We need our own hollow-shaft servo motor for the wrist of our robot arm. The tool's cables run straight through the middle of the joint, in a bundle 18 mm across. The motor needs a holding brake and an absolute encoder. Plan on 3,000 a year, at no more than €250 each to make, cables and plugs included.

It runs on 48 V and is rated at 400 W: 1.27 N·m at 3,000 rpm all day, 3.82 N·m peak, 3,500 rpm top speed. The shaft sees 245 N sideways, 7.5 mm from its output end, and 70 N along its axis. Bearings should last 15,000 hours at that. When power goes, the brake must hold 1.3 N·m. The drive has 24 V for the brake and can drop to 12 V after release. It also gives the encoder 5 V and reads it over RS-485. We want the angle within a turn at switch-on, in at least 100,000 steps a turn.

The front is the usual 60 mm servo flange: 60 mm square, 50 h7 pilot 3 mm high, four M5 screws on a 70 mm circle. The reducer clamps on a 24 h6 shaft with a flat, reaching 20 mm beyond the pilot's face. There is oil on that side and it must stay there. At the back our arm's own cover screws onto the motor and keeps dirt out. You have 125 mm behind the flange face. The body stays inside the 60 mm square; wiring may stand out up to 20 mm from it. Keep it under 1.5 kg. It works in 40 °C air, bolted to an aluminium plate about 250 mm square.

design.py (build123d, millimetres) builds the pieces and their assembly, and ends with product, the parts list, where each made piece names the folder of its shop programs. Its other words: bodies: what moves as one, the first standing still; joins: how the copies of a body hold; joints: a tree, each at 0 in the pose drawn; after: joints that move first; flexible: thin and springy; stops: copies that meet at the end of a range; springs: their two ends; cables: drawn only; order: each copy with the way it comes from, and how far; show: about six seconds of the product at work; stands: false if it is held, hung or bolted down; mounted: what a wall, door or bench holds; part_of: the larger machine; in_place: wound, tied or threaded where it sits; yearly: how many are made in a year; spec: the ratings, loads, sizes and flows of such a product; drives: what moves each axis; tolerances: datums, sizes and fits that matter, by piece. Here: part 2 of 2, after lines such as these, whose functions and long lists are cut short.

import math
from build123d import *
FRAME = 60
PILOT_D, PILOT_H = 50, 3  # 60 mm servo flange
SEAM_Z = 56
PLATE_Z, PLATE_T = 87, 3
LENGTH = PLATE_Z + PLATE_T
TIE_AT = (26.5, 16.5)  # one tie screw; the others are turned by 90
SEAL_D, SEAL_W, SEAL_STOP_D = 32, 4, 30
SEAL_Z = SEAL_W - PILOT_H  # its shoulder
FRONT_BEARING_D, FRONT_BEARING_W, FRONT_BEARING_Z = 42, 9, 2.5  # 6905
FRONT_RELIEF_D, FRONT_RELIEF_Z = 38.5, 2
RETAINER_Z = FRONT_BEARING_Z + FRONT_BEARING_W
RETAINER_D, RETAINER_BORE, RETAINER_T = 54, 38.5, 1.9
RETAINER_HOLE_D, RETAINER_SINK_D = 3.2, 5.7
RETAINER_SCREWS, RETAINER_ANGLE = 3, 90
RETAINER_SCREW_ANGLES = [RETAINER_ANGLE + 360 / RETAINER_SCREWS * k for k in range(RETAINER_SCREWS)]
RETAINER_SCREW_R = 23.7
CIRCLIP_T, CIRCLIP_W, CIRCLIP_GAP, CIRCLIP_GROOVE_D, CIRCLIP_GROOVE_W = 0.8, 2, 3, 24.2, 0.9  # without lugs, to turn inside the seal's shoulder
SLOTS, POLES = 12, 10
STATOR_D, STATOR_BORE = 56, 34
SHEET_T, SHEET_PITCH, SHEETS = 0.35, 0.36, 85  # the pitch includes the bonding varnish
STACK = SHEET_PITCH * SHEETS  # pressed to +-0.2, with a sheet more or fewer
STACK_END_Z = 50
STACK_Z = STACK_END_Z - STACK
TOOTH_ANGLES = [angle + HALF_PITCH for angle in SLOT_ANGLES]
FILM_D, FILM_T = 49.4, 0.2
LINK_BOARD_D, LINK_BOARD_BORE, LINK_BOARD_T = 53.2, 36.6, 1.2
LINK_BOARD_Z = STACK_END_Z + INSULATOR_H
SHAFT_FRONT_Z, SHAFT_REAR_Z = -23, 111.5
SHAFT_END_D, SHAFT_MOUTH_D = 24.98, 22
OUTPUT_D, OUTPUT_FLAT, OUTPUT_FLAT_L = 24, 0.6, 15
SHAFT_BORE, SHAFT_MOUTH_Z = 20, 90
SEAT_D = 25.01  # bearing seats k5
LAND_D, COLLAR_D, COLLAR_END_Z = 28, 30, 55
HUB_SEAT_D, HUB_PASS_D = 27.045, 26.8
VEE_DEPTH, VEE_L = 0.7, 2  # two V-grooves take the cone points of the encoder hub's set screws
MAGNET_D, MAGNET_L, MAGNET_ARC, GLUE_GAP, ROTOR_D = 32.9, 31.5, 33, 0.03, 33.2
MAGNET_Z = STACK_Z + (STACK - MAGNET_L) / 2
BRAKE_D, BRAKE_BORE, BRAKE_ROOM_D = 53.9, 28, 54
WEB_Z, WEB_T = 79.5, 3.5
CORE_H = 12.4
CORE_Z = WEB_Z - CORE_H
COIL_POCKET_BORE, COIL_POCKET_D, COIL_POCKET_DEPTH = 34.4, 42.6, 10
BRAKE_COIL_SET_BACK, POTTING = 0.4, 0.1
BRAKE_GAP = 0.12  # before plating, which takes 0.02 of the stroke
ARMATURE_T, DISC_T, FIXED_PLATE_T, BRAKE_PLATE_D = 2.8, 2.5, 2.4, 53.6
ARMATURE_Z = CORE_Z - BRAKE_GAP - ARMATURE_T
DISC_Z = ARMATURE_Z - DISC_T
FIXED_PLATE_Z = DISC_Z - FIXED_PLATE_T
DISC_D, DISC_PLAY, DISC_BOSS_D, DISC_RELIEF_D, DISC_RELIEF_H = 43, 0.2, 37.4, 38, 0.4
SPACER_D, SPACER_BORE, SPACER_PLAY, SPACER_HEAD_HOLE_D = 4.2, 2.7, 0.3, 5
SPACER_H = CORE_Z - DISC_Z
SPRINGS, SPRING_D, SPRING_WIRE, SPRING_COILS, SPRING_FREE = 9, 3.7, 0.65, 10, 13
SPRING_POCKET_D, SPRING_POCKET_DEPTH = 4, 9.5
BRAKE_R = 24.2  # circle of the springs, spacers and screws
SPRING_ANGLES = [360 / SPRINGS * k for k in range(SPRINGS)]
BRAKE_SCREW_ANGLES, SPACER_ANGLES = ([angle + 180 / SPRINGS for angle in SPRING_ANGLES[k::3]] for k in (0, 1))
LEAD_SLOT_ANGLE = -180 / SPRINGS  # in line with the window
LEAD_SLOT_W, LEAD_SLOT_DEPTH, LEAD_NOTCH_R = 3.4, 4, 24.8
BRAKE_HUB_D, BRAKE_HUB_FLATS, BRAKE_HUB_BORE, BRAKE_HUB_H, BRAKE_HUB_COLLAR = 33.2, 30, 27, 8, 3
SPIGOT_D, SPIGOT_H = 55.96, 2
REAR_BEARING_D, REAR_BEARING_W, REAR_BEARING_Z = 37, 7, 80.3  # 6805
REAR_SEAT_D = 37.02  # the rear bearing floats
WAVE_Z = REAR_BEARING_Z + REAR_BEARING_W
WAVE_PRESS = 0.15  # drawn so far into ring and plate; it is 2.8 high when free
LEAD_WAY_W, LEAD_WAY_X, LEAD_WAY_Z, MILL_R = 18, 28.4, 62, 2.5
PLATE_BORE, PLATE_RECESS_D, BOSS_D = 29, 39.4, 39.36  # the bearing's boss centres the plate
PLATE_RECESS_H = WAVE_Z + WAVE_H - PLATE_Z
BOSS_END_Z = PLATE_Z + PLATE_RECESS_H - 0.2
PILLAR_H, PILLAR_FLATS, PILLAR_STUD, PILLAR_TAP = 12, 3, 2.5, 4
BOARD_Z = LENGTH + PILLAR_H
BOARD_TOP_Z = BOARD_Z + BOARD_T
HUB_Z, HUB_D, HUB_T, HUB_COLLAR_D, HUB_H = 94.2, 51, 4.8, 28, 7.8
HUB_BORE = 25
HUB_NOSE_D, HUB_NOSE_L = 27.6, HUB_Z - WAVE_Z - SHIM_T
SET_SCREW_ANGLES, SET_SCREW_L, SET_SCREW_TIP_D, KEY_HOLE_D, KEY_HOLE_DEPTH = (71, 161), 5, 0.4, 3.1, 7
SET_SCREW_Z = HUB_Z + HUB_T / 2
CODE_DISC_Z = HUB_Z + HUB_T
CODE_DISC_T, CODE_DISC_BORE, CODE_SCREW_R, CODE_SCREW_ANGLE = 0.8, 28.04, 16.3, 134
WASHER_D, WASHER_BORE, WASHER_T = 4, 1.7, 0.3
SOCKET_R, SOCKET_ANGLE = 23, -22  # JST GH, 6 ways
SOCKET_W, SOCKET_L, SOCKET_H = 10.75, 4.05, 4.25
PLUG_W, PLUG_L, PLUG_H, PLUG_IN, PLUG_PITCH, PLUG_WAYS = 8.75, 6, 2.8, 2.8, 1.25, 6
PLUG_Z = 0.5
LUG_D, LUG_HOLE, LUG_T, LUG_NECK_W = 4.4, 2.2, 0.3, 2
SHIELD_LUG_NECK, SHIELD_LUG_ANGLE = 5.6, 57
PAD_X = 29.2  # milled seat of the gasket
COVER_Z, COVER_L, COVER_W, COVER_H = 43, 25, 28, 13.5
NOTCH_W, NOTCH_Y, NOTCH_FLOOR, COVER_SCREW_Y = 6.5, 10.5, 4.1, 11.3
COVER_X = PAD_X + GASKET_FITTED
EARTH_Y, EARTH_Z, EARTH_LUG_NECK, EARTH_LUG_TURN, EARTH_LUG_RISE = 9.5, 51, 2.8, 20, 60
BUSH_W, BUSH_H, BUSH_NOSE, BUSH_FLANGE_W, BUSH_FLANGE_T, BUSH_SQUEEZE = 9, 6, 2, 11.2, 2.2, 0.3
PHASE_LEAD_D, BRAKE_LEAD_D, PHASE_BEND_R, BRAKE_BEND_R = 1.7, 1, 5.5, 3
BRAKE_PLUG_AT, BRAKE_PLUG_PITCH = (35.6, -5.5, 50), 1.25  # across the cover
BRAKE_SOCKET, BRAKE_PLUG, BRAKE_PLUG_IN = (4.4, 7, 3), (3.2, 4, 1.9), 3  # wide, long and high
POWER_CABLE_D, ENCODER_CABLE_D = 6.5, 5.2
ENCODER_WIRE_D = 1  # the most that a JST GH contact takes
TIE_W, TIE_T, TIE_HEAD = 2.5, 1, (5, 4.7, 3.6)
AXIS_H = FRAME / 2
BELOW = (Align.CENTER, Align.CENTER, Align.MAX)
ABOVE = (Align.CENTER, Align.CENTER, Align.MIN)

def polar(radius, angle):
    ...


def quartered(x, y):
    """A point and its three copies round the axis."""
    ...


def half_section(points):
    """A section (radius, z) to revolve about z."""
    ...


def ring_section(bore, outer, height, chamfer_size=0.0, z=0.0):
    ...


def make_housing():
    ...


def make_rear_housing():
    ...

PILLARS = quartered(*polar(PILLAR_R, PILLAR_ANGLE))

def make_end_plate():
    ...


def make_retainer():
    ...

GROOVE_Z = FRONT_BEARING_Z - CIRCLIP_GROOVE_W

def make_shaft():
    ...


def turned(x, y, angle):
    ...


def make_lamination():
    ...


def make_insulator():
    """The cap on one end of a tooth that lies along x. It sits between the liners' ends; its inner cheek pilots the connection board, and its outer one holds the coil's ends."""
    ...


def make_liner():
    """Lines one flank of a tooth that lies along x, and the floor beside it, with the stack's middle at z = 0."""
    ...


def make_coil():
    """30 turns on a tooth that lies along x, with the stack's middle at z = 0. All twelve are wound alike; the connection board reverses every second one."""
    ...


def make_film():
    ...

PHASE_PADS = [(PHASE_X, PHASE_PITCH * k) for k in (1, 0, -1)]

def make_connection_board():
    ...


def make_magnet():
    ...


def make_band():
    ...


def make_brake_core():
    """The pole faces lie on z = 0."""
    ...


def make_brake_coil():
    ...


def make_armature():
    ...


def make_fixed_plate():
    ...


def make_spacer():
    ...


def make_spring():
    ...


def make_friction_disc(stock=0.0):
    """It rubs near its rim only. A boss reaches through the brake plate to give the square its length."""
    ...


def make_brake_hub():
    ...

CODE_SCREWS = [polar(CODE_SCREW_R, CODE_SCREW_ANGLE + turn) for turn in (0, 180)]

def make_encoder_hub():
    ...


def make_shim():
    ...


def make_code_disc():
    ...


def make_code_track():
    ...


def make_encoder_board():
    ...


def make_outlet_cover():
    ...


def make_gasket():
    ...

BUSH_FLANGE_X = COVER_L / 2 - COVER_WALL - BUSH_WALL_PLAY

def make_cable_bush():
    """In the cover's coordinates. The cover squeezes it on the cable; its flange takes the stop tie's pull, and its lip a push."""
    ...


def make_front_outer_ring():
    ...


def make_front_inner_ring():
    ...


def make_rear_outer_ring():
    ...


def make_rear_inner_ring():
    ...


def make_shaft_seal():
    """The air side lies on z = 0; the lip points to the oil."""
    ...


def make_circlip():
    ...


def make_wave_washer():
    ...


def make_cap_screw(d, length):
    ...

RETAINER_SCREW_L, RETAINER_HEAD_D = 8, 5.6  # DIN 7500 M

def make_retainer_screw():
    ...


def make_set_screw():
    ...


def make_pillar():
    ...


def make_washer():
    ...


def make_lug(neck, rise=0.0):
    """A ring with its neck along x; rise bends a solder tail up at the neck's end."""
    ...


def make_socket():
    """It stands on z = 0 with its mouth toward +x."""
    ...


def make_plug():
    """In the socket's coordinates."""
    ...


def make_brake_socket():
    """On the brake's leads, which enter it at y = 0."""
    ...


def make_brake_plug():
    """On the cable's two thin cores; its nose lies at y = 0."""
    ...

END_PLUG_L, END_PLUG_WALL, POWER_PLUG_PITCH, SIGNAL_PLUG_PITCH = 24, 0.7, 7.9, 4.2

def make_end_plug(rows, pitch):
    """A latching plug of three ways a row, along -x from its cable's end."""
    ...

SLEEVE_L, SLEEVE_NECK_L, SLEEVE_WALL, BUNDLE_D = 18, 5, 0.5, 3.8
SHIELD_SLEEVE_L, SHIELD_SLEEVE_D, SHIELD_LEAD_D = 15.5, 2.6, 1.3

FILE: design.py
def make_cable_sleeve():
    bore, neck = ENCODER_CABLE_D / 2, BUNDLE_D / 2
    inside = [(neck, 0), (neck, SLEEVE_NECK_L), (bore, SLEEVE_NECK_L + 1.5), (bore, SLEEVE_L)]
    with BuildPart() as sleeve:
        revolve(half_section([*[(r + SLEEVE_WALL, z) for r, z in inside], *inside[::-1]]), Axis.Z)
    return sleeve.part


def make_shield_sleeve():
    with BuildPart() as sleeve:
        revolve(ring_section(SHIELD_LEAD_D, SHIELD_SLEEVE_D, SHIELD_SLEEVE_L), Axis.Z)
    return sleeve.part


TIE_SPAN = (POWER_CABLE_D + ENCODER_CABLE_D) / 2


def make_cable_tie():
    """Round the power cable, which runs along y through the origin, and the encoder cable above it."""
    with BuildPart() as tie:
        with BuildSketch(Plane.XZ):
            with Locations((0, TIE_SPAN / 2 - (POWER_CABLE_D - ENCODER_CABLE_D) / 4)):
                SlotOverall(2 * TIE_SPAN + 2 * TIE_T, POWER_CABLE_D + 2 * TIE_T, rotation=90)
                SlotOverall(2 * TIE_SPAN, POWER_CABLE_D, rotation=90, mode=Mode.SUBTRACT)
        extrude(amount=TIE_W / 2, both=True)
        with Locations((0, 0, -POWER_CABLE_D / 2 - TIE_T / 2)):
            Box(*TIE_HEAD, align=BELOW)
        fillet(tie.faces().sort_by(Axis.Z)[0].edges(), 0.6)
        with Locations((0, 0, -POWER_CABLE_D / 2 - TIE_HEAD[2])):  # the cut tail
            Box(TIE_T, TIE_W, 2.5, align=BELOW)
    return tie.part


def make_stop_tie():
    """Drawn tight on the power cable's jacket behind the bush, its tail cut flush."""
    with BuildPart() as tie:
        revolve(ring_section(POWER_CABLE_D, POWER_CABLE_D + 2 * TIE_T, TIE_W, z=-TIE_W / 2), Axis.Z)
        with Locations(Pos(0, -POWER_CABLE_D / 2 - TIE_T / 2) * Rot(90, 0, 0)):
            Box(*TIE_HEAD, align=ABOVE)
        fillet(tie.faces().sort_by(Axis.Y)[0].edges(), 0.6)
    return tie.part


MOTOR = Pos(0, LENGTH, AXIS_H) * Rot(90, 0, 0)
FLIP = Rot(180, 0, 0)
OUTWARD = Rot(0, 90, 0)  # turns a piece's z toward the outlet


def at(z, x=0.0, y=0.0, turn=0.0):
    return MOTOR * Pos(x, y, z) * Rot(0, 0, turn)


def spot(x, y, z):
    """A point of the motor's frame, in the product's."""
    return [x, LENGTH - z, AXIS_H + y]


def along(start, end):
    return Plane(start, z_dir=Vector(end) - Vector(start)).location


SOCKET_PLACE = at(BOARD_TOP_Z, *polar(SOCKET_R, SOCKET_ANGLE), SOCKET_ANGLE)
SHIELD_LUG_PLACE = at(BOARD_TOP_Z, *PILLARS[1], SHIELD_LUG_ANGLE)
EARTH_LUG_PLACE = at(EARTH_Z, PAD_X, EARTH_Y) * OUTWARD * Rot(0, 0, EARTH_LUG_TURN - 90)
COVER_PLACE = at(COVER_Z, COVER_X) * OUTWARD
JACKET_X, STOP_TIE_Z = COVER_X + BUSH_H, COVER_Z - BUSH_FLANGE_X + BUSH_FLANGE_T + TIE_HEAD[1] / 2
BRAKE_SOCKET_PLACE = MOTOR * Pos(BRAKE_PLUG_AT)
BRAKE_PLUG_PLACE = BRAKE_SOCKET_PLACE * Pos(0, BRAKE_SOCKET[1] - BRAKE_PLUG_IN, 0)
SET_SCREW_R = SHAFT_END_D / 2 - VEE_DEPTH + SET_SCREW_TIP_D / 2 + SET_SCREW_L
SLEEVE_START, SLEEVE_AIM = Vector(31.5, -8, 48.5), Vector(33.3, 9, 54.5)
SHIELD_START = (SHIELD_LUG_PLACE * Pos(SHIELD_LUG_NECK + 0.6, 0, LUG_T / 2)).position
SHIELD_AIM = Vector(2.8, -4.5, 64)
CABLE_TIE_AT = Vector(40, 75, AXIS_H)
POWER_PLUG_AT, ENCODER_PLUG_AT = Vector(-52, 138, POWER_PLUG_PITCH + END_PLUG_WALL), Vector(-58, 162, 1.5 * SIGNAL_PLUG_PITCH + END_PLUG_WALL)

if __name__ == "__main__":
    lamination, insulator, liner, coil, magnet = make_lamination(), make_insulator(), make_liner(), make_coil(), make_magnet()
    spacer, spring, pillar, washer = make_spacer(), make_spring(), make_pillar(), make_washer()
    retainer_screw, set_screw, tie_screw = make_retainer_screw(), make_set_screw(), make_cap_screw(3, 40)
    brake_screw, spacer_screw, cover_screw = make_cap_screw(3, 8), make_cap_screw(2.5, 20), make_cap_screw(2.5, 8)
    small_screw, film = make_cap_screw(1.6, 5), make_film()
    assembly = Compound(children=[
        at(0) * make_housing(),  # Housing-1
        at(0) * make_rear_housing(),  # Rear housing-1
        at(PLATE_Z) * make_end_plate(),  # End plate-1
        *[at(LENGTH, x, y) * tie_screw for x, y in quartered(*TIE_AT)],  # Tie screw
        at(FRONT_BEARING_Z) * make_front_outer_ring(),  # Front bearing outer ring-1
        at(FRONT_BEARING_Z) * make_front_inner_ring(),  # Front bearing inner ring-1
        at(RETAINER_Z) * make_retainer(),  # Bearing retainer-1
        *[at(RETAINER_Z + RETAINER_T - (RETAINER_SINK_D - RETAINER_HEAD_D) / 2, *polar(RETAINER_SCREW_R, a)) * retainer_screw for a in RETAINER_SCREW_ANGLES],  # Retainer screw
        at(SEAL_Z) * FLIP * make_shaft_seal(),  # Shaft seal-1
        at(FRONT_BEARING_Z - CIRCLIP_T) * make_circlip(),  # Circlip-1
        at(REAR_BEARING_Z) * make_rear_outer_ring(),  # Rear bearing outer ring-1
        at(REAR_BEARING_Z) * make_rear_inner_ring(),  # Rear bearing inner ring-1
        at(WAVE_Z - WAVE_PRESS) * make_wave_washer(),  # Wave washer-1
        *[at(STACK_Z + SHEET_PITCH * k) * lamination for k in range(SHEETS)],  # Stator lamination
        *[at(z, turn=angle) * side * insulator for angle in TOOTH_ANGLES for z, side in ((STACK_Z, FLIP), (STACK_END_Z, Rot()))],  # End insulator
        *[at(STACK_Z + STACK / 2, turn=angle) * side * liner for angle in TOOTH_ANGLES for side in (FLIP, Rot())],  # Slot liner
        *[at(STACK_Z + STACK / 2, turn=angle) * coil for angle in TOOTH_ANGLES],  # Stator coil
        *[at(z) * film for z in (RETAINER_Z + RETAINER_T, LINK_BOARD_Z - FILM_T)],  # Coil head film
        at(LINK_BOARD_Z) * make_connection_board(),  # Connection board-1
        at(0, turn=SET_SCREW_ANGLES[0]) * make_shaft(),  # Shaft-1
        *[at(MAGNET_Z, turn=360 / POLES * k) * magnet for k in range(POLES)],  # Rotor magnet
        at(MAGNET_Z) * make_band(),  # Rotor band-1
        at(COLLAR_END_Z) * make_brake_hub(),  # Brake hub-1
        at(CORE_Z) * make_brake_core(),  # Brake core-1
        at(CORE_Z + BRAKE_COIL_SET_BACK) * make_brake_coil(),  # Brake coil-1
        *[at(CORE_Z - BRAKE_GAP, *polar(BRAKE_R, a)) * spring for a in SPRING_ANGLES],  # Brake spring
        at(ARMATURE_Z) * make_armature(),  # Brake armature-1
        at(DISC_Z) * make_friction_disc(),  # Friction disc-1
        *[at(DISC_Z, *polar(BRAKE_R, a)) * spacer for a in SPACER_ANGLES],  # Brake spacer
        at(FIXED_PLATE_Z) * make_fixed_plate(),  # Brake plate-1
        *[at(WEB_Z, *polar(BRAKE_R, a)) * spacer_screw for a in SPACER_ANGLES],  # Spacer screw
        *[at(WEB_Z + WEB_T, *polar(BRAKE_R, a)) * brake_screw for a in BRAKE_SCREW_ANGLES],  # Brake screw
        at(WAVE_Z) * make_shim(),  # Encoder shim-1
        at(HUB_Z) * make_encoder_hub(),  # Encoder hub-1
        *[at(SET_SCREW_Z, *polar(SET_SCREW_R, a), a) * OUTWARD * set_screw for a in SET_SCREW_ANGLES],  # Set screw
        at(CODE_DISC_Z) * make_code_disc(),  # Encoder disc-1
        at(CODE_DISC_Z + CODE_DISC_T) * make_code_track(),  # Encoder track-1
        *[at(CODE_DISC_Z + CODE_DISC_T, x, y) * small_screw for x, y in CODE_SCREWS],  # Disc screw
        *[at(LENGTH, x, y, 90 * k) * pillar for k, (x, y) in enumerate(PILLARS)],  # Pillar
        at(BOARD_Z) * make_encoder_board(),  # Encoder board-1
        *[at(BOARD_TOP_Z, *PILLARS[k]) * washer for k in (0, 2, 3)],  # Board washer
        SHIELD_LUG_PLACE * make_lug(SHIELD_LUG_NECK),  # Shield lug-1
        *[at(BOARD_TOP_Z + WASHER_T, x, y) * small_screw for x, y in PILLARS],  # Board screw
        SOCKET_PLACE * make_socket(),  # Encoder socket-1
        SOCKET_PLACE * make_plug(),  # Encoder plug-1
        EARTH_LUG_PLACE * make_lug(EARTH_LUG_NECK, EARTH_LUG_RISE),  # Earth lug-1
        at(EARTH_Z, PAD_X + LUG_T, EARTH_Y) * OUTWARD * make_cap_screw(2, 3),  # Earth screw-1
        at(COVER_Z, PAD_X) * OUTWARD * make_gasket(),  # Outlet gasket-1
        COVER_PLACE * make_cable_bush(),  # Cable bush-1
        at(STOP_TIE_Z, JACKET_X) * make_stop_tie(),  # Stop tie-1
        BRAKE_SOCKET_PLACE * make_brake_socket(),  # Brake socket-1
        BRAKE_PLUG_PLACE * make_brake_plug(),  # Brake plug-1
        COVER_PLACE * make_outlet_cover(),  # Outlet cover-1
        *[at(COVER_Z, COVER_X + NOTCH_FLOOR, side * COVER_SCREW_Y) * OUTWARD * cover_screw for side in (-1, 1)],  # Cover screw
        along(SLEEVE_START, SLEEVE_AIM) * make_cable_sleeve(),  # Cable sleeve-1
        along(SHIELD_START, SHIELD_AIM) * make_shield_sleeve(),  # Shield sleeve-1
        Pos(CABLE_TIE_AT) * Rot(0, 0, -18) * make_cable_tie(),  # Cable tie-1
        Pos(POWER_PLUG_AT) * make_end_plug(2, POWER_PLUG_PITCH),  # Power plug-1
        Pos(ENCODER_PLUG_AT) * make_end_plug(3, SIGNAL_PLUG_PITCH),  # Signal plug-1
    ])

FRONT, REAR, UP, SIDE = [0, 1, 0], [0, -1, 0], [0, 0, 1], [1, 0, 0]


def copies(name, count):
    return [f"{name}-{k + 1}" for k in range(count)]


def thread(male, d, pitch, start, end):
    return {"male": male, "d": d, "pitch": pitch, "from": [0, 0, start], "to": [0, 0, end]}


def put(names, way=REAR, travel=40):
    return {"put": [names] if isinstance(names, str) else names, "from": way, "travel": travel}


def thickness(radius, size, band):
    return {"general": "ISO 2768-mK", "datums": [[0, radius, 0]], "features": [{"at": [0, radius, size], "place": band}]}


def cable(d, finish, points):
    """Through these points of the frame, heading from each one's forerunner to its follower."""
    points = [Vector(*p) for p in points]
    ways = [(points[min(k + 1, len(points) - 1)] - points[max(k - 1, 0)]).normalized() for k in range(len(points))]
    return {"d": d, "finish": finish, "through": [["frame", list(p), list(way)] for p, way in zip(points, ways)]}


def lead(d, finish, radius, corners):
    """Straight from corner to corner of the motor's frame, and round each on this radius."""
    corners = [Vector(*spot(*p)) for p in corners]
    ways = [(b - a).normalized() for a, b in zip(corners, corners[1:])]
    through = [(corners[0], ways[0])]
    for corner, before, after in zip(corners[1:], ways, ways[1:]):
        back = radius * math.tan(math.radians(before.get_angle(after) / 2))
        through += [(corner - before * back, before), (corner + after * back, after)]
    return {"d": d, "finish": finish, "through": [["frame", list(p), list(way)] for p, way in (*through, (corners[-1], ways[-1]))]}


def on(place, x, y, z):
    return (place * Pos(x, y, z)).position


LAMINATIONS, MAGNETS, COILS, LINERS = copies("Stator lamination", SHEETS), copies("Rotor magnet", POLES), copies("Stator coil", SLOTS), copies("Slot liner", 2 * SLOTS)
INSULATORS = copies("End insulator", 2 * SLOTS)
JACKET_Z, CORES_R = STOP_TIE_Z + TIE_W / 2 + 0.5, PHASE_LEAD_D / math.sqrt(2)
SLEEVE = along(SLEEVE_START, SLEEVE_AIM)
SHIELD_SLEEVE = along(SHIELD_START, SHIELD_AIM)
PLUG_BACK = SOCKET_L / 2 - PLUG_IN + PLUG_L

POWER_CABLE = [spot(JACKET_X, 0, JACKET_Z), spot(JACKET_X, 0, COVER_Z - COVER_L / 2 - BUSH_NOSE), CABLE_TIE_AT, (44, 90, 29.5), (44, 104, 29.5), (37, 115.5, 29.5), (26, 125.5, 29.5),
               (12, 134, 28), (-12, 138, 19), (-38, 138, POWER_PLUG_AT.Z + 1), POWER_PLUG_AT + Vector(4, 0, 0), POWER_PLUG_AT]
ENCODER_CABLE = [on(SLEEVE, 0, 0, SLEEVE_NECK_L + 1.5), on(SLEEVE, 0, 0, SLEEVE_L), (33.4, 25, 55), (33.7, 41, 53), (35.5, 54.5, 49), (38, 65.5, 41.5),
                 CABLE_TIE_AT + Vector(0, 0, TIE_SPAN), (43.5, 90, 36), (42.5, 110, 36), (32, 129.5, 36), (20, 139.5, 36), (4, 146, 34), (-20, 156, 22),
                 (-44, ENCODER_PLUG_AT.Y, ENCODER_PLUG_AT.Z + 1), ENCODER_PLUG_AT + Vector(4, 0, 0), ENCODER_PLUG_AT]
SHIELD_TURN = [  # over the sleeve, once round the wires and into its mouth
    (4.3, -20, 7), (3.6, 40, 5.6), (3.2, 95, 4.2), (3.2, 150, 2.8), (3.2, 210, 1), (2.9, 270, -1), (2.6, 330, -1.4), (2.2, 30, -0.8), (1.3, 60, 1)]
SHIELD_LEAD = [on(SHIELD_LUG_PLACE, SHIELD_LUG_NECK, 0, LUG_T / 2), on(SHIELD_SLEEVE, 0, 0, 1), on(SHIELD_SLEEVE, 0, 0, SHIELD_SLEEVE_L), (8.5, -3, 63.7), (15, -3, 61),
               (24, -2.5, 57.6), *[on(SLEEVE, *polar(radius, angle), z) for radius, angle, z in SHIELD_TURN]]


def in_jacket(corner, radius, angle):
    """The last corners of a core that lies so in the power cable."""
    dx, y = polar(radius, angle)
    return [corner, (JACKET_X + dx, y, JACKET_Z + 0.5), (JACKET_X + dx, y, JACKET_Z - 1)]


def phase_lead(k):
    """A core of the power cable, unspliced: from the connection board's tongue out through the window, into the jacket."""
    corner, angle = (((38.2, 0.5, 43), 0), ((35.6, -0.7, 45.4), 180), ((37.1, -2.1, 43.7), -90))[k]
    return [(*PHASE_PADS[k], LINK_BOARD_Z), (*PHASE_PADS[k], LINK_BOARD_Z - 2.7), *in_jacket(corner, CORES_R, angle)]


def brake_lead(k):
    """From the coil through the core's slot and the plates' notches, past the board's tongue and through the window, to the brake's socket."""
    side, (x, y, z) = BRAKE_PLUG_PITCH * (k - 0.5), BRAKE_PLUG_AT
    notch, rim = LEAD_NOTCH_R + BRAKE_LEAD_D, (LINK_BOARD_D + STATOR_D + BRAKE_LEAD_D) / 4
    slot_z = CORE_Z + LEAD_SLOT_DEPTH - BRAKE_LEAD_D
    way = [(*turned(r, -side, LEAD_SLOT_ANGLE), height) for r, height in ((COIL_POCKET_D / 2, slot_z), (notch, slot_z), (notch, LEAD_WAY_Z - 1), (rim, LINK_BOARD_Z + 2.5), (rim, z))]
    return [*way, (x + side, way[-1][1], z), (x + side, y, z)]


def brake_supply(k):
    """From the brake's plug round into the jacket."""
    side, (x, y, z) = BRAKE_PLUG_PITCH * (k - 0.5), BRAKE_PLUG_AT
    back = y + BRAKE_SOCKET[1] - BRAKE_PLUG_IN + BRAKE_PLUG[1]
    corner, angle = (((34.6, 4.5, 42.2), 135), ((40.9, 3.3, 43.6), 45))[k]
    return [(x + side, back, z), (x + side, back + 5.1, z), *in_jacket(corner, CORES_R + BRAKE_LEAD_D, angle)]


def encoder_wire(k):
    """From the sleeve down beside the end plate to way k of the plug."""
    dx, dy = polar(1.1, 240 - 60 * k)
    way = PLUG_PITCH * (k - (PLUG_WAYS - 1) / 2)
    return [on(SLEEVE, dx, dy, SLEEVE_NECK_L + 1.5), on(SLEEVE, dx, dy, 0), (30.8 + dx, -10 + dy, 42), (30.8 + dx, -9.5 + dy, 33), (31.2 + dx, -11.5 + dy, 25 + way / 3),
            on(SOCKET_PLACE, PLUG_BACK + 3.2, 0.7 * way + 1.5, PLUG_Z + PLUG_H / 2 - 1), on(SOCKET_PLACE, PLUG_BACK - 1, way, PLUG_Z + PLUG_H / 2)]


EARTH_TAIL = MOTOR.inverse() * EARTH_LUG_PLACE * Pos(EARTH_LUG_NECK, 0, 0) * Rot(0, -EARTH_LUG_RISE, 0)
EARTH_LEAD = [on(EARTH_TAIL, EARTH_LUG_NECK - 0.8, 0, LUG_T / 2), on(EARTH_TAIL, 2 * EARTH_LUG_NECK, 0, LUG_T / 2), *in_jacket((35.1, 2.6, 42.8), CORES_R, 90)]
BRAKE_CONNECTOR = {"material": "pa66", "finish": "natural white nylon", "grams": 0.1}
FRONT_BEARING = {"bought": "deep groove ball bearing 6905-2RZ, non-contact seals, 25 x 42 x 9", "material": "bearing steel", "finish": "ground steel"}
REAR_BEARING = {**FRONT_BEARING, "bought": "deep groove ball bearing 6805-2RZ, non-contact seals, 25 x 37 x 7"}
CODE_DISC = "magnetic encoder code disc 51 x 28, nonius tracks of 32 and 31 pole pairs on a non-magnetic carrier"

product = {
    "name": "Hollow-shaft servo motor, 48 V 400 W, with brake and absolute encoder",
    "yearly": 3000,
    "part_of": "robot wrist",
    "stands": False,
    "mounted": ["Housing-1"],
    "pieces": {
        # rating and hot-surface sign are laser marks in the housing's paint, the code in the rear housing's
        "Housing": {"folder": "housing", "material": "aluminium A380", "finish": "black paint"},
        "Rear housing": {"folder": "rear_housing", "material": "aluminium A380", "finish": "black paint"},
        "End plate": {"folder": "end_plate", "material": "aluminium 6061-T6", "finish": "machined aluminium"},
        "Bearing retainer": {"folder": "retainer", "material": "structural steel S355", "finish": "zinc steel"},
        "Shaft": {"folder": "shaft", "material": "steel C45", "finish": "ground steel"},
        "Stator lamination": {"folder": "lamination", "material": "electrical steel M270-35A", "finish": "steel"},
        "End insulator": {"folder": "insulator", "material": "PPS-GF40", "finish": "black plastic"},
        "Slot liner": {"folder": "liner", "material": "PET", "finish": "white plastic"},
        "Coil head film": {"folder": "film", "material": "PET", "finish": "white plastic"},
        "Connection board": {"folder": "connection_board", "material": "FR4", "finish": "green"},
        "Brake core": {"folder": "brake_core", "material": "free-cutting steel 11SMnPb30", "finish": "zinc steel"},
        "Brake armature": {"folder": "armature", "material": "mild steel S235", "finish": "nickel"},
        "Brake plate": {"folder": "brake_plate", "material": "mild steel S235", "finish": "nickel"},
        "Brake spacer": {"folder": "spacer", "material": "free-cutting steel 11SMnPb30", "finish": "blackened steel"},
        "Brake spring": {"folder": "spring", "material": "spring steel", "finish": "bright steel"},  # oil-tempered chrome-silicon wire, preset
        "Brake hub": {"folder": "brake_hub", "material": "steel C45", "finish": "blackened steel"},
        "Friction disc": {"folder": "friction_disc", "material": "bakelite", "finish": "brown plastic"},
        "Encoder hub": {"folder": "encoder_hub", "material": "aluminium 6061-T6", "finish": "machined aluminium"},
        "Encoder board": {"folder": "encoder_board", "material": "FR4", "finish": "green"},
        "Outlet cover": {"folder": "outlet_cover", "material": "PBT-GF30 V0", "finish": "black plastic"},
        "Outlet gasket": {"folder": "gasket", "material": "silicone", "finish": "black rubber"},
        "Cable bush": {"folder": "cable_bush", "material": "silicone", "finish": "black rubber"},
        "Stator coil": {"bought": "enamelled copper winding wire 0.75, class H, 30 turns, motor winding 48 V 400 W", "material": "copper", "finish": "copper", "grams": 10},
        "Brake coil": {"bought": "enamelled copper winding wire 0.224, self-bonding, 535 turns, brake coil 12 V 5 W, pulled in at 24 V", "material": "copper", "finish": "copper", "grams": 23},
        "Rotor magnet": {"bought": "arc magnet NdFeB N48SH, 33 deg, 32.9 x 28 x 31.5", "material": "neodymium", "finish": "nickel", "grams": 5},
        "Rotor band": {"bought": "aramid banding cord 0.15, wound wet in epoxy", "material": "aramid cord", "finish": "#c9a227 plastic", "grams": 0.7},
        "Front bearing outer ring": {**FRONT_BEARING, "grams": 28},
        "Front bearing inner ring": {**FRONT_BEARING, "grams": 14},
        "Rear bearing outer ring": {**REAR_BEARING, "grams": 14},  # its seals keep the lining's dust out of the grease
        "Rear bearing inner ring": {**REAR_BEARING, "grams": 8},
        "Shaft seal": {"bought": "rotary shaft seal 24 x 32 x 4, type G, FKM", "material": "rubber", "finish": "black rubber", "grams": 3},
        "Circlip": {"bought": "lugless circlip for a 25 shaft, 2 x 0.8, groove 24.2 x 0.9", "material": "spring steel", "finish": "blackened spring steel", "grams": 1},
        "Wave washer": {"bought": "wave spring washer for bearing 6805, 36.6 x 31 x 0.4, 2.8 high, 60 N at 1.2", "material": "spring steel", "finish": "bright steel", "grams": 0.9, "flexible": True},
        "Encoder disc": {"bought": CODE_DISC, "material": "stainless steel", "finish": "stainless steel", "grams": 8.7},
        "Encoder track": {"bought": CODE_DISC, "material": "bonded ferrite", "finish": "dark grey plastic", "grams": 2},
        "Encoder shim": {"bought": "shim ring 25 x 28, chosen from 0.2 to 0.8 in steps of 0.1", "material": "steel", "finish": "bright steel", "grams": 0.5},
        "Tie screw": {"bought": "ISO4762 M3x40", "finish": "blackened steel"},
        "Brake screw": {"bought": "ISO4762 M3x8, thread lock", "finish": "blackened steel"},
        "Spacer screw": {"bought": "ISO4762 M2.5x20, thread lock", "finish": "blackened steel"},
        "Cover screw": {"bought": "ISO4762 M2.5x8, thread lock", "finish": "blackened steel"},
        "Earth screw": {"bought": "ISO4762 M2x3", "finish": "zinc steel"},
        "Disc screw": {"bought": "ISO4762 M1.6x5, thread lock", "finish": "nickel"},
        "Board screw": {"bought": "ISO4762 M1.6x5, thread lock", "finish": "nickel"},
        "Set screw": {"bought": "cone-point set screw ISO 4027 M3 x 5, thread lock", "material": "steel", "finish": "blackened steel", "grams": 0.2,  # 0.2 N m, for the shaft's thin wall
                      "threads": [thread(True, 3, 0.5, 0, (3 - SET_SCREW_TIP_D) / 2 - SET_SCREW_L)]},
        "Retainer screw": {"bought": "thread-rolling countersunk screw DIN 7500 M, M3 x 8", "material": "steel", "finish": "zinc steel", "grams": 0.5,
                           "threads": [thread(True, 3, -0.5, -1.3, -RETAINER_SCREW_L)]},
        "Pillar": {"bought": "male-female hexagon standoff M1.6 x 12 + 2.5, 3 across flats, brass, thread lock", "material": "brass", "finish": "brass", "grams": 0.8,
                   "threads": [thread(True, 1.6, 0.35, 0, -PILLAR_STUD), thread(False, 1.6, 0.35, PILLAR_H, PILLAR_H - PILLAR_TAP)]},
        "Board washer": {"bought": "plain washer ISO 7089 M1.6, 1.7 x 4 x 0.3", "material": "stainless steel", "finish": "stainless steel", "grams": 0.03},
        "Shield lug": {"bought": "ring terminal M2, uninsulated, 0.5 mm2", "material": "brass, tinned", "finish": "tinned", "grams": 0.06},
        "Earth lug": {"bought": "locking ring terminal M2, uninsulated, bent up, 1.3 mm2", "material": "brass, tinned", "finish": "tinned", "grams": 0.06},
        "Encoder socket": {"bought": "JST GH socket SM06B-GHS-TB, 6 ways, 1 A", "material": "PA9T", "finish": "#d9c493 plastic", "grams": 0.3},
        "Encoder plug": {"bought": "JST GH plug GHR-06V-S, 6 ways, 1 A", "material": "PBT", "finish": "white plastic", "grams": 0.2},
        "Power plug": {"bought": "latching cable plug, pitch 7.9, 6 ways, 45 A", "material": "pa66", "finish": "natural white nylon", "grams": 18},
        "Brake socket": {"bought": "keyed wire-to-wire socket, pitch 1.25, 2 ways, 1 A", **BRAKE_CONNECTOR},
        "Brake plug": {"bought": "keyed wire-to-wire plug, pitch 1.25, 2 ways, 1 A", **BRAKE_CONNECTOR},
        "Signal plug": {"bought": "latching cable plug, pitch 4.2, 9 ways", "material": "pa66", "finish": "natural white nylon", "grams": 6},
        "Cable sleeve": {"bought": "heat-shrink sleeve 6.4, 2:1", "material": "polyolefin", "finish": "black rubber", "grams": 0.2},
        "Shield sleeve": {"bought": "heat-shrink sleeve 2.4, 2:1", "material": "polyolefin", "finish": "black rubber", "grams": 0.1},
        "Stop tie": {"bought": "cable tie 2.5 x 100, nylon, 80 N", "material": "pa66", "finish": "natural white nylon", "grams": 0.2, "flexible": True},
        "Cable tie": {"bought": "cable tie 2.5 x 100, nylon, 80 N", "material": "pa66", "finish": "natural white nylon", "grams": 0.3, "flexible": True},
    },
    "bodies": {
        "frame": ["Housing-1"],
        # the friction disc turns with the hub, but floats along it when the brake is open
        "rotor": ["Shaft-1", *MAGNETS, "Rotor band-1", "Brake hub-1", "Friction disc-1", "Circlip-1", "Front bearing inner ring-1", "Rear bearing inner ring-1",
                  "Encoder shim-1", "Encoder hub-1", *copies("Set screw", 2), "Encoder disc-1", "Encoder track-1", *copies("Disc screw", 2)],
        "armature": ["Brake armature-1"],
    },
    "joins": [
        *[[a, b, "glue"] for a, b in zip(LAMINATIONS, LAMINATIONS[1:])],  # bonding varnish
        *[[sheet, "Housing-1", "press"] for sheet in LAMINATIONS],  # shrunk in and bonded with retaining compound, which also shuts the cover screws' holes
        *[[name, LAMINATIONS[-(k % 2)], "glue"] for k, name in enumerate(INSULATORS)],  # impregnating varnish
        *[[name, COILS[k // 2], "glue"] for names in (INSULATORS, LINERS) for k, name in enumerate(names)],
        ["Coil head film-1", "Bearing retainer-1", "glue"], ["Coil head film-2", "Connection board-1", "glue"],
        *[[name, "Connection board-1", "solder"] for name in COILS],
        *[[name, "Shaft-1", "glue"] for name in MAGNETS],
        *[["Rotor band-1", name, "glue"] for name in MAGNETS],
        *[[name, "Shaft-1", "press"] for name in ("Brake hub-1", "Front bearing inner ring-1", "Rear bearing inner ring-1")],
        ["Circlip-1", "Shaft-1", "snap"],
        ["Shaft seal-1", "Housing-1", "press"],
        ["Brake coil-1", "Brake core-1", "glue"],  # potted
        ["Encoder socket-1", "Encoder board-1", "solder"],
        ["Encoder plug-1", "Encoder socket-1", "snap"], ["Brake plug-1", "Brake socket-1", "snap"],
    ],
    "joints": [
        {"name": "shaft", "type": "hinge", "on": "frame", "moves": "rotor", "at": spot(0, 0, FRONT_BEARING_Z + FRONT_BEARING_W / 2), "axis": FRONT, "after": {"brake": BRAKE_GAP}},
        {"name": "brake", "type": "slide", "on": "frame", "moves": "armature", "at": spot(0, 0, ARMATURE_Z), "axis": REAR, "range": [0, BRAKE_GAP]},
    ],
    "stops": [{"joint": "brake", "at": 0, "between": ["Brake armature-1", "Friction disc-1"]}, {"joint": "brake", "at": BRAKE_GAP, "between": ["Brake armature-1", "Brake core-1"]}],
    "springs": [{"copy": f"Brake spring-{k + 1}", "from": ["armature", spot(*polar(BRAKE_R, a), CORE_Z - BRAKE_GAP)], "to": ["frame", spot(*polar(BRAKE_R, a), CORE_Z + SPRING_POCKET_DEPTH)]}
                for k, a in enumerate(SPRING_ANGLES)],
    "drives": [{"joint": "shaft", "by": ["Stator coil-1", "Rotor magnet-1"], "rated": 1.27, "peak": 3.82, "speed": 3500 * 6, "brake": True}],  # rated at 3,000 rpm
    # Rails, all from the drive in its cabinet, whose stop circuit cuts the phases and the brake's supply:
    #   48 V, 10.5 A rated, 32 A peak: power plug, three cores of 1.3 mm2, connection board, stator coils (the drive's I2t limit guards them); earth to the lug on the housing
    #   24 V, 0.85 A for 0.3 s, then 12 V, 0.42 A: power plug, two cores, brake plug and socket, brake coil (shut without current; its diode is in the drive)
    #   5 V, 60 mA and 3.6 V battery: signal plug, encoder cable, encoder plug, encoder board; RS-485 back to the drive; shield to the lug on the board
    "cables": [
        cable(POWER_CABLE_D, "black rubber", POWER_CABLE),
        *[lead(PHASE_LEAD_D, f"{colour} plastic", PHASE_BEND_R, phase_lead(k)) for k, colour in enumerate(("red", "white", "black"))],
        lead(PHASE_LEAD_D, "green plastic", PHASE_BEND_R, EARTH_LEAD),
        *[lead(BRAKE_LEAD_D, f"{colour} plastic", BRAKE_BEND_R, way(k)) for way in (brake_lead, brake_supply) for k, colour in enumerate(("yellow", "blue"))],
        cable(ENCODER_CABLE_D, "black rubber", ENCODER_CABLE),
        *[cable(ENCODER_WIRE_D, f"{colour} plastic", encoder_wire(k)) for k, colour in enumerate(("yellow", "white", "black", "brown", "blue", "red"))],
        cable(SHIELD_LEAD_D, "black rubber", SHIELD_LEAD),
    ],
    "order": [
        {"put": ["Housing-1"]},
        put(["Front bearing outer ring-1", "Front bearing inner ring-1"], travel=60),
        put("Bearing retainer-1", travel=50),
        put(copies("Retainer screw", RETAINER_SCREWS), travel=55),
        put("Coil head film-1", travel=50),
        {"group": "stator", "steps": [
            {"put": LAMINATIONS[:1]},
            *[put(sheet, travel=5) for sheet in LAMINATIONS[1:]],
            put(LINERS),
            put(INSULATORS[::2], FRONT, 5),
            put(INSULATORS[1::2], travel=5),
            {"put": COILS, "in_place": "wound"},  # by a flyer, while the chain lies open
            {"group": "ring", "steps": [{"put": ["Connection board-1"]}, put("Coil head film-2", FRONT, 5)]},  # with the power cable soldered on
            put("@ring", travel=10)]},
        put("@stator", travel=45),  # into the heated housing: the tab finds its groove, and the leads lie in the window

        {"group": "rotor", "steps": [
            {"put": ["Shaft-1"]},
            put(MAGNETS, FRONT, 75),
            {"put": ["Rotor band-1"], "in_place": "wound"},
            put("Brake hub-1", travel=60)]},
        put("@rotor", travel=85),
        put("Circlip-1", FRONT, 30),
        put("Shaft seal-1", FRONT, 30),  # over a thin sleeve that covers the flat's edges
        {"group": "brake", "steps": [
            {"put": ["Brake core-1"]},
            put("Brake coil-1", FRONT, 12),
            put(copies("Brake spring", SPRINGS), FRONT, 12),
            put("Brake armature-1", FRONT, 10),
            put(copies("Brake spacer", 3), FRONT, 10),
            put("Friction disc-1", FRONT, 10),
            put("Brake plate-1", FRONT, 10),
            put(copies("Spacer screw", 3), travel=25),  # while a square mandrel centres and clocks the disc
            put("Rear housing-1"),
            put(copies("Brake screw", 3), travel=20)]},
        put("@brake", travel=60),  # the chamfers turn the free shaft until its square enters the disc
        put(["Rear bearing outer ring-1", "Rear bearing inner ring-1"]),
        put("Wave washer-1"),
        put("End plate-1"),
        put(copies("Tie screw", 4), travel=45),
        put("Encoder shim-1", travel=30),
        {"group": "code wheel", "steps": [
            {"put": ["Encoder hub-1"]},
            put(["Encoder disc-1", "Encoder track-1"], travel=10),
            put(copies("Disc screw", 2), travel=10)]},
        put("@code wheel", travel=30),
        *[put(f"Set screw-{k + 1}", [polar(1, a)[0], 0, polar(1, a)[1]], 20) for k, a in enumerate(SET_SCREW_ANGLES)],
        put(copies("Pillar", 4), travel=25),
        {"group": "reader", "steps": [{"put": ["Encoder board-1"]}, put("Encoder socket-1", travel=10)]},
        put("@reader", travel=15),
        put([*copies("Board washer", 3), "Shield lug-1"], travel=10),
        put(copies("Board screw", 4), travel=10),
        put("Encoder plug-1", [polar(1, SOCKET_ANGLE)[0], 0, polar(1, SOCKET_ANGLE)[1]], 15),
        put("Earth lug-1", SIDE, 10),
        put("Earth screw-1", SIDE, 10),
        put("Outlet gasket-1", SIDE, 10),
        # lugs, gasket, bush, sleeves and plugs come on their cables
        put("Cable bush-1", SIDE, 10),
        {"group": "brake connector", "steps": [{"put": ["Brake socket-1"]}, put("Brake plug-1", UP, 5)]},
        put("@brake connector", SIDE, 15),
        {"put": ["Stop tie-1"], "in_place": "tied"},
        put("Outlet cover-1", SIDE, 20),
        put(copies("Cover screw", 2), SIDE, 20),
        put(["Cable sleeve-1", "Shield sleeve-1"], UP, 20),
        put(["Power plug-1", "Signal plug-1"], UP, 20),
        {"put": ["Cable tie-1"], "in_place": "tied"},
    ],
    "show": [
        {"move": {"brake": BRAKE_GAP}, "seconds": 0.4},
        {"move": {"shaft": 720}, "seconds": 2.6},
        {"move": {"shaft": 450}, "seconds": 1.2},
        {"move": {"shaft": 0}, "seconds": 1.6},
        {"move": {"brake": 0}, "seconds": 0.4},
    ],
    "tolerances": {
        # the places along the axis keep the brake's hub 1.2 +-0.4 from armature and disc, and the rear bearing 0.8 +-0.3 from the core
        "Housing": {"general": "ISO 2768-mK", "datums": [[0, (FRAME + PILOT_D) / 4, 0], [0, PILOT_D / 2, -PILOT_H / 2]],
                    "features": [{"at": [0, PILOT_D / 2, -PILOT_H / 2], "size": "h7"},
                                 {"at": [0, SEAL_D / 2, SEAL_Z - SEAL_W / 2], "size": "H8"},
                                 {"at": [0, FRONT_BEARING_D / 2, FRONT_BEARING_Z + FRONT_BEARING_W / 2], "size": "H7", "position": 0.04, "ra": 0.8},
                                 {"at": [0, STATOR_D / 2, STACK_Z + STACK / 2], "size": "H6", "position": 0.04},
                                 {"at": [0, (FRONT_BEARING_D + FRONT_RELIEF_D) / 4, FRONT_BEARING_Z], "place": 0.05},
                                 {"at": [0, (FRAME + STATOR_D) / 4, SEAM_Z], "place": 0.05}]},
        "Rear housing": {"general": "ISO 2768-mK", "datums": [[0, (FRAME + SPIGOT_D) / 4, SEAM_Z], [0, SPIGOT_D / 2, SEAM_Z - SPIGOT_H / 2]],
                         "features": [{"at": [0, SPIGOT_D / 2, SEAM_Z - SPIGOT_H / 2], "size": "js7"},
                                      {"at": [0, REAR_SEAT_D / 2, REAR_BEARING_Z + REAR_BEARING_W / 2], "size": "JS7", "position": 0.03, "ra": 0.8},
                                      {"at": [0, BOSS_D / 2, (PLATE_Z + BOSS_END_Z) / 2], "size": "h7"},
                                      {"at": [0, BRAKE_ROOM_D / 2, CORE_Z], "size": "H8"},
                                      {"at": [0, BRAKE_R, WEB_Z], "place": 0.05},
                                      {"at": [0, FRAME / 2 - 1, PLATE_Z], "place": 0.05}]},
        "End plate": {"general": "ISO 2768-fH", "datums": [[0, FRAME / 2 - 1, 0], [0, PLATE_RECESS_D / 2, PLATE_RECESS_H / 2]],
                      "features": [{"at": [0, PLATE_RECESS_D / 2, PLATE_RECESS_H / 2], "size": "H8"}]},
        "Shaft": {"general": "ISO 2768-fH", "datums": [[0, (SEAT_D + LAND_D) / 4, RETAINER_Z], [0, SEAT_D / 2, FRONT_BEARING_Z + FRONT_BEARING_W / 2]],
                  "features": [{"at": [0, SEAT_D / 2, FRONT_BEARING_Z + FRONT_BEARING_W / 2], "size": "h5", "ra": 0.4},
                               {"at": [0, SEAT_D / 2, REAR_BEARING_Z + REAR_BEARING_W / 2], "size": "h5", "position": 0.01, "ra": 0.4},
                               {"at": [0, HUB_SEAT_D / 2, COLLAR_END_Z + BRAKE_HUB_H / 2], "size": "h5"},
                               {"at": [0, -SHAFT_END_D / 2, (SEAL_Z + GROOVE_Z) / 2], "size": "h6"},
                               {"at": [0, -SHAFT_END_D / 2, HUB_Z], "size": "h5", "position": 0.01},
                               {"at": [0, LAND_D / 2, MAGNET_Z + MAGNET_L / 2], "size": "h6"},
                               {"at": [0, -OUTPUT_D / 2, SHAFT_FRONT_Z / 2], "size": "h6", "position": 0.02, "ra": 0.4},
                               {"at": [0, (HUB_SEAT_D + COLLAR_D) / 4, COLLAR_END_Z], "place": 0.05},
                               {"at": [0, (SEAT_D + HUB_PASS_D) / 4, REAR_BEARING_Z], "place": 0.05}]},
        "Brake hub": {"general": "ISO 2768-fH", "datums": [[0, (BRAKE_HUB_BORE + BRAKE_HUB_D) / 4, 0], [0, BRAKE_HUB_BORE / 2, BRAKE_HUB_H / 2]],
                      "features": [{"at": [0, BRAKE_HUB_BORE / 2, BRAKE_HUB_H / 2], "size": "H6"}]},
        "Encoder hub": {"general": "ISO 2768-fH", "datums": [[0, (HUB_BORE + HUB_NOSE_D) / 4, -HUB_NOSE_L], [0, HUB_BORE / 2, 0]],
                        "features": [{"at": [0, HUB_BORE / 2, 0], "size": "H7"},
                                     {"at": [0, HUB_COLLAR_D / 2, (HUB_T + HUB_H) / 2], "size": "h7", "position": 0.02}]},
        "Brake core": thickness((BRAKE_BORE + COIL_POCKET_BORE) / 4, CORE_H, 0.05),
        "Brake plate": thickness(DISC_D / 2, FIXED_PLATE_T, 0.05),
        # these three thicknesses set the brake's air gap
        "Brake spacer": thickness((SPACER_D + SPACER_BORE) / 4, SPACER_H, 0.01),
        "Brake armature": thickness(DISC_D / 2, ARMATURE_T, 0.01),
        "Friction disc": thickness((DISC_D + DISC_RELIEF_D) / 4, DISC_T, 0.02),
    },
    "spec": {
        "grams": 1350,
        "volts": 48, "watts": 400, "rpm": 3500,
        "mates": [["Housing-1", "PCD 70"]],
        "loads": [{"joint": "shaft", "newton_metres": 3.82},
                  {"on": "Shaft-1", "newtons": 245, "way": [0, 0, -1], "at": spot(0, OUTPUT_D / 2, SHAFT_FRONT_Z + OUTPUT_FLAT_L / 2)},
                  {"on": "Shaft-1", "newtons": 70, "way": REAR, "at": spot(0, -(OUTPUT_D + SHAFT_BORE) / 4, SHAFT_FRONT_Z)}],
    },
}
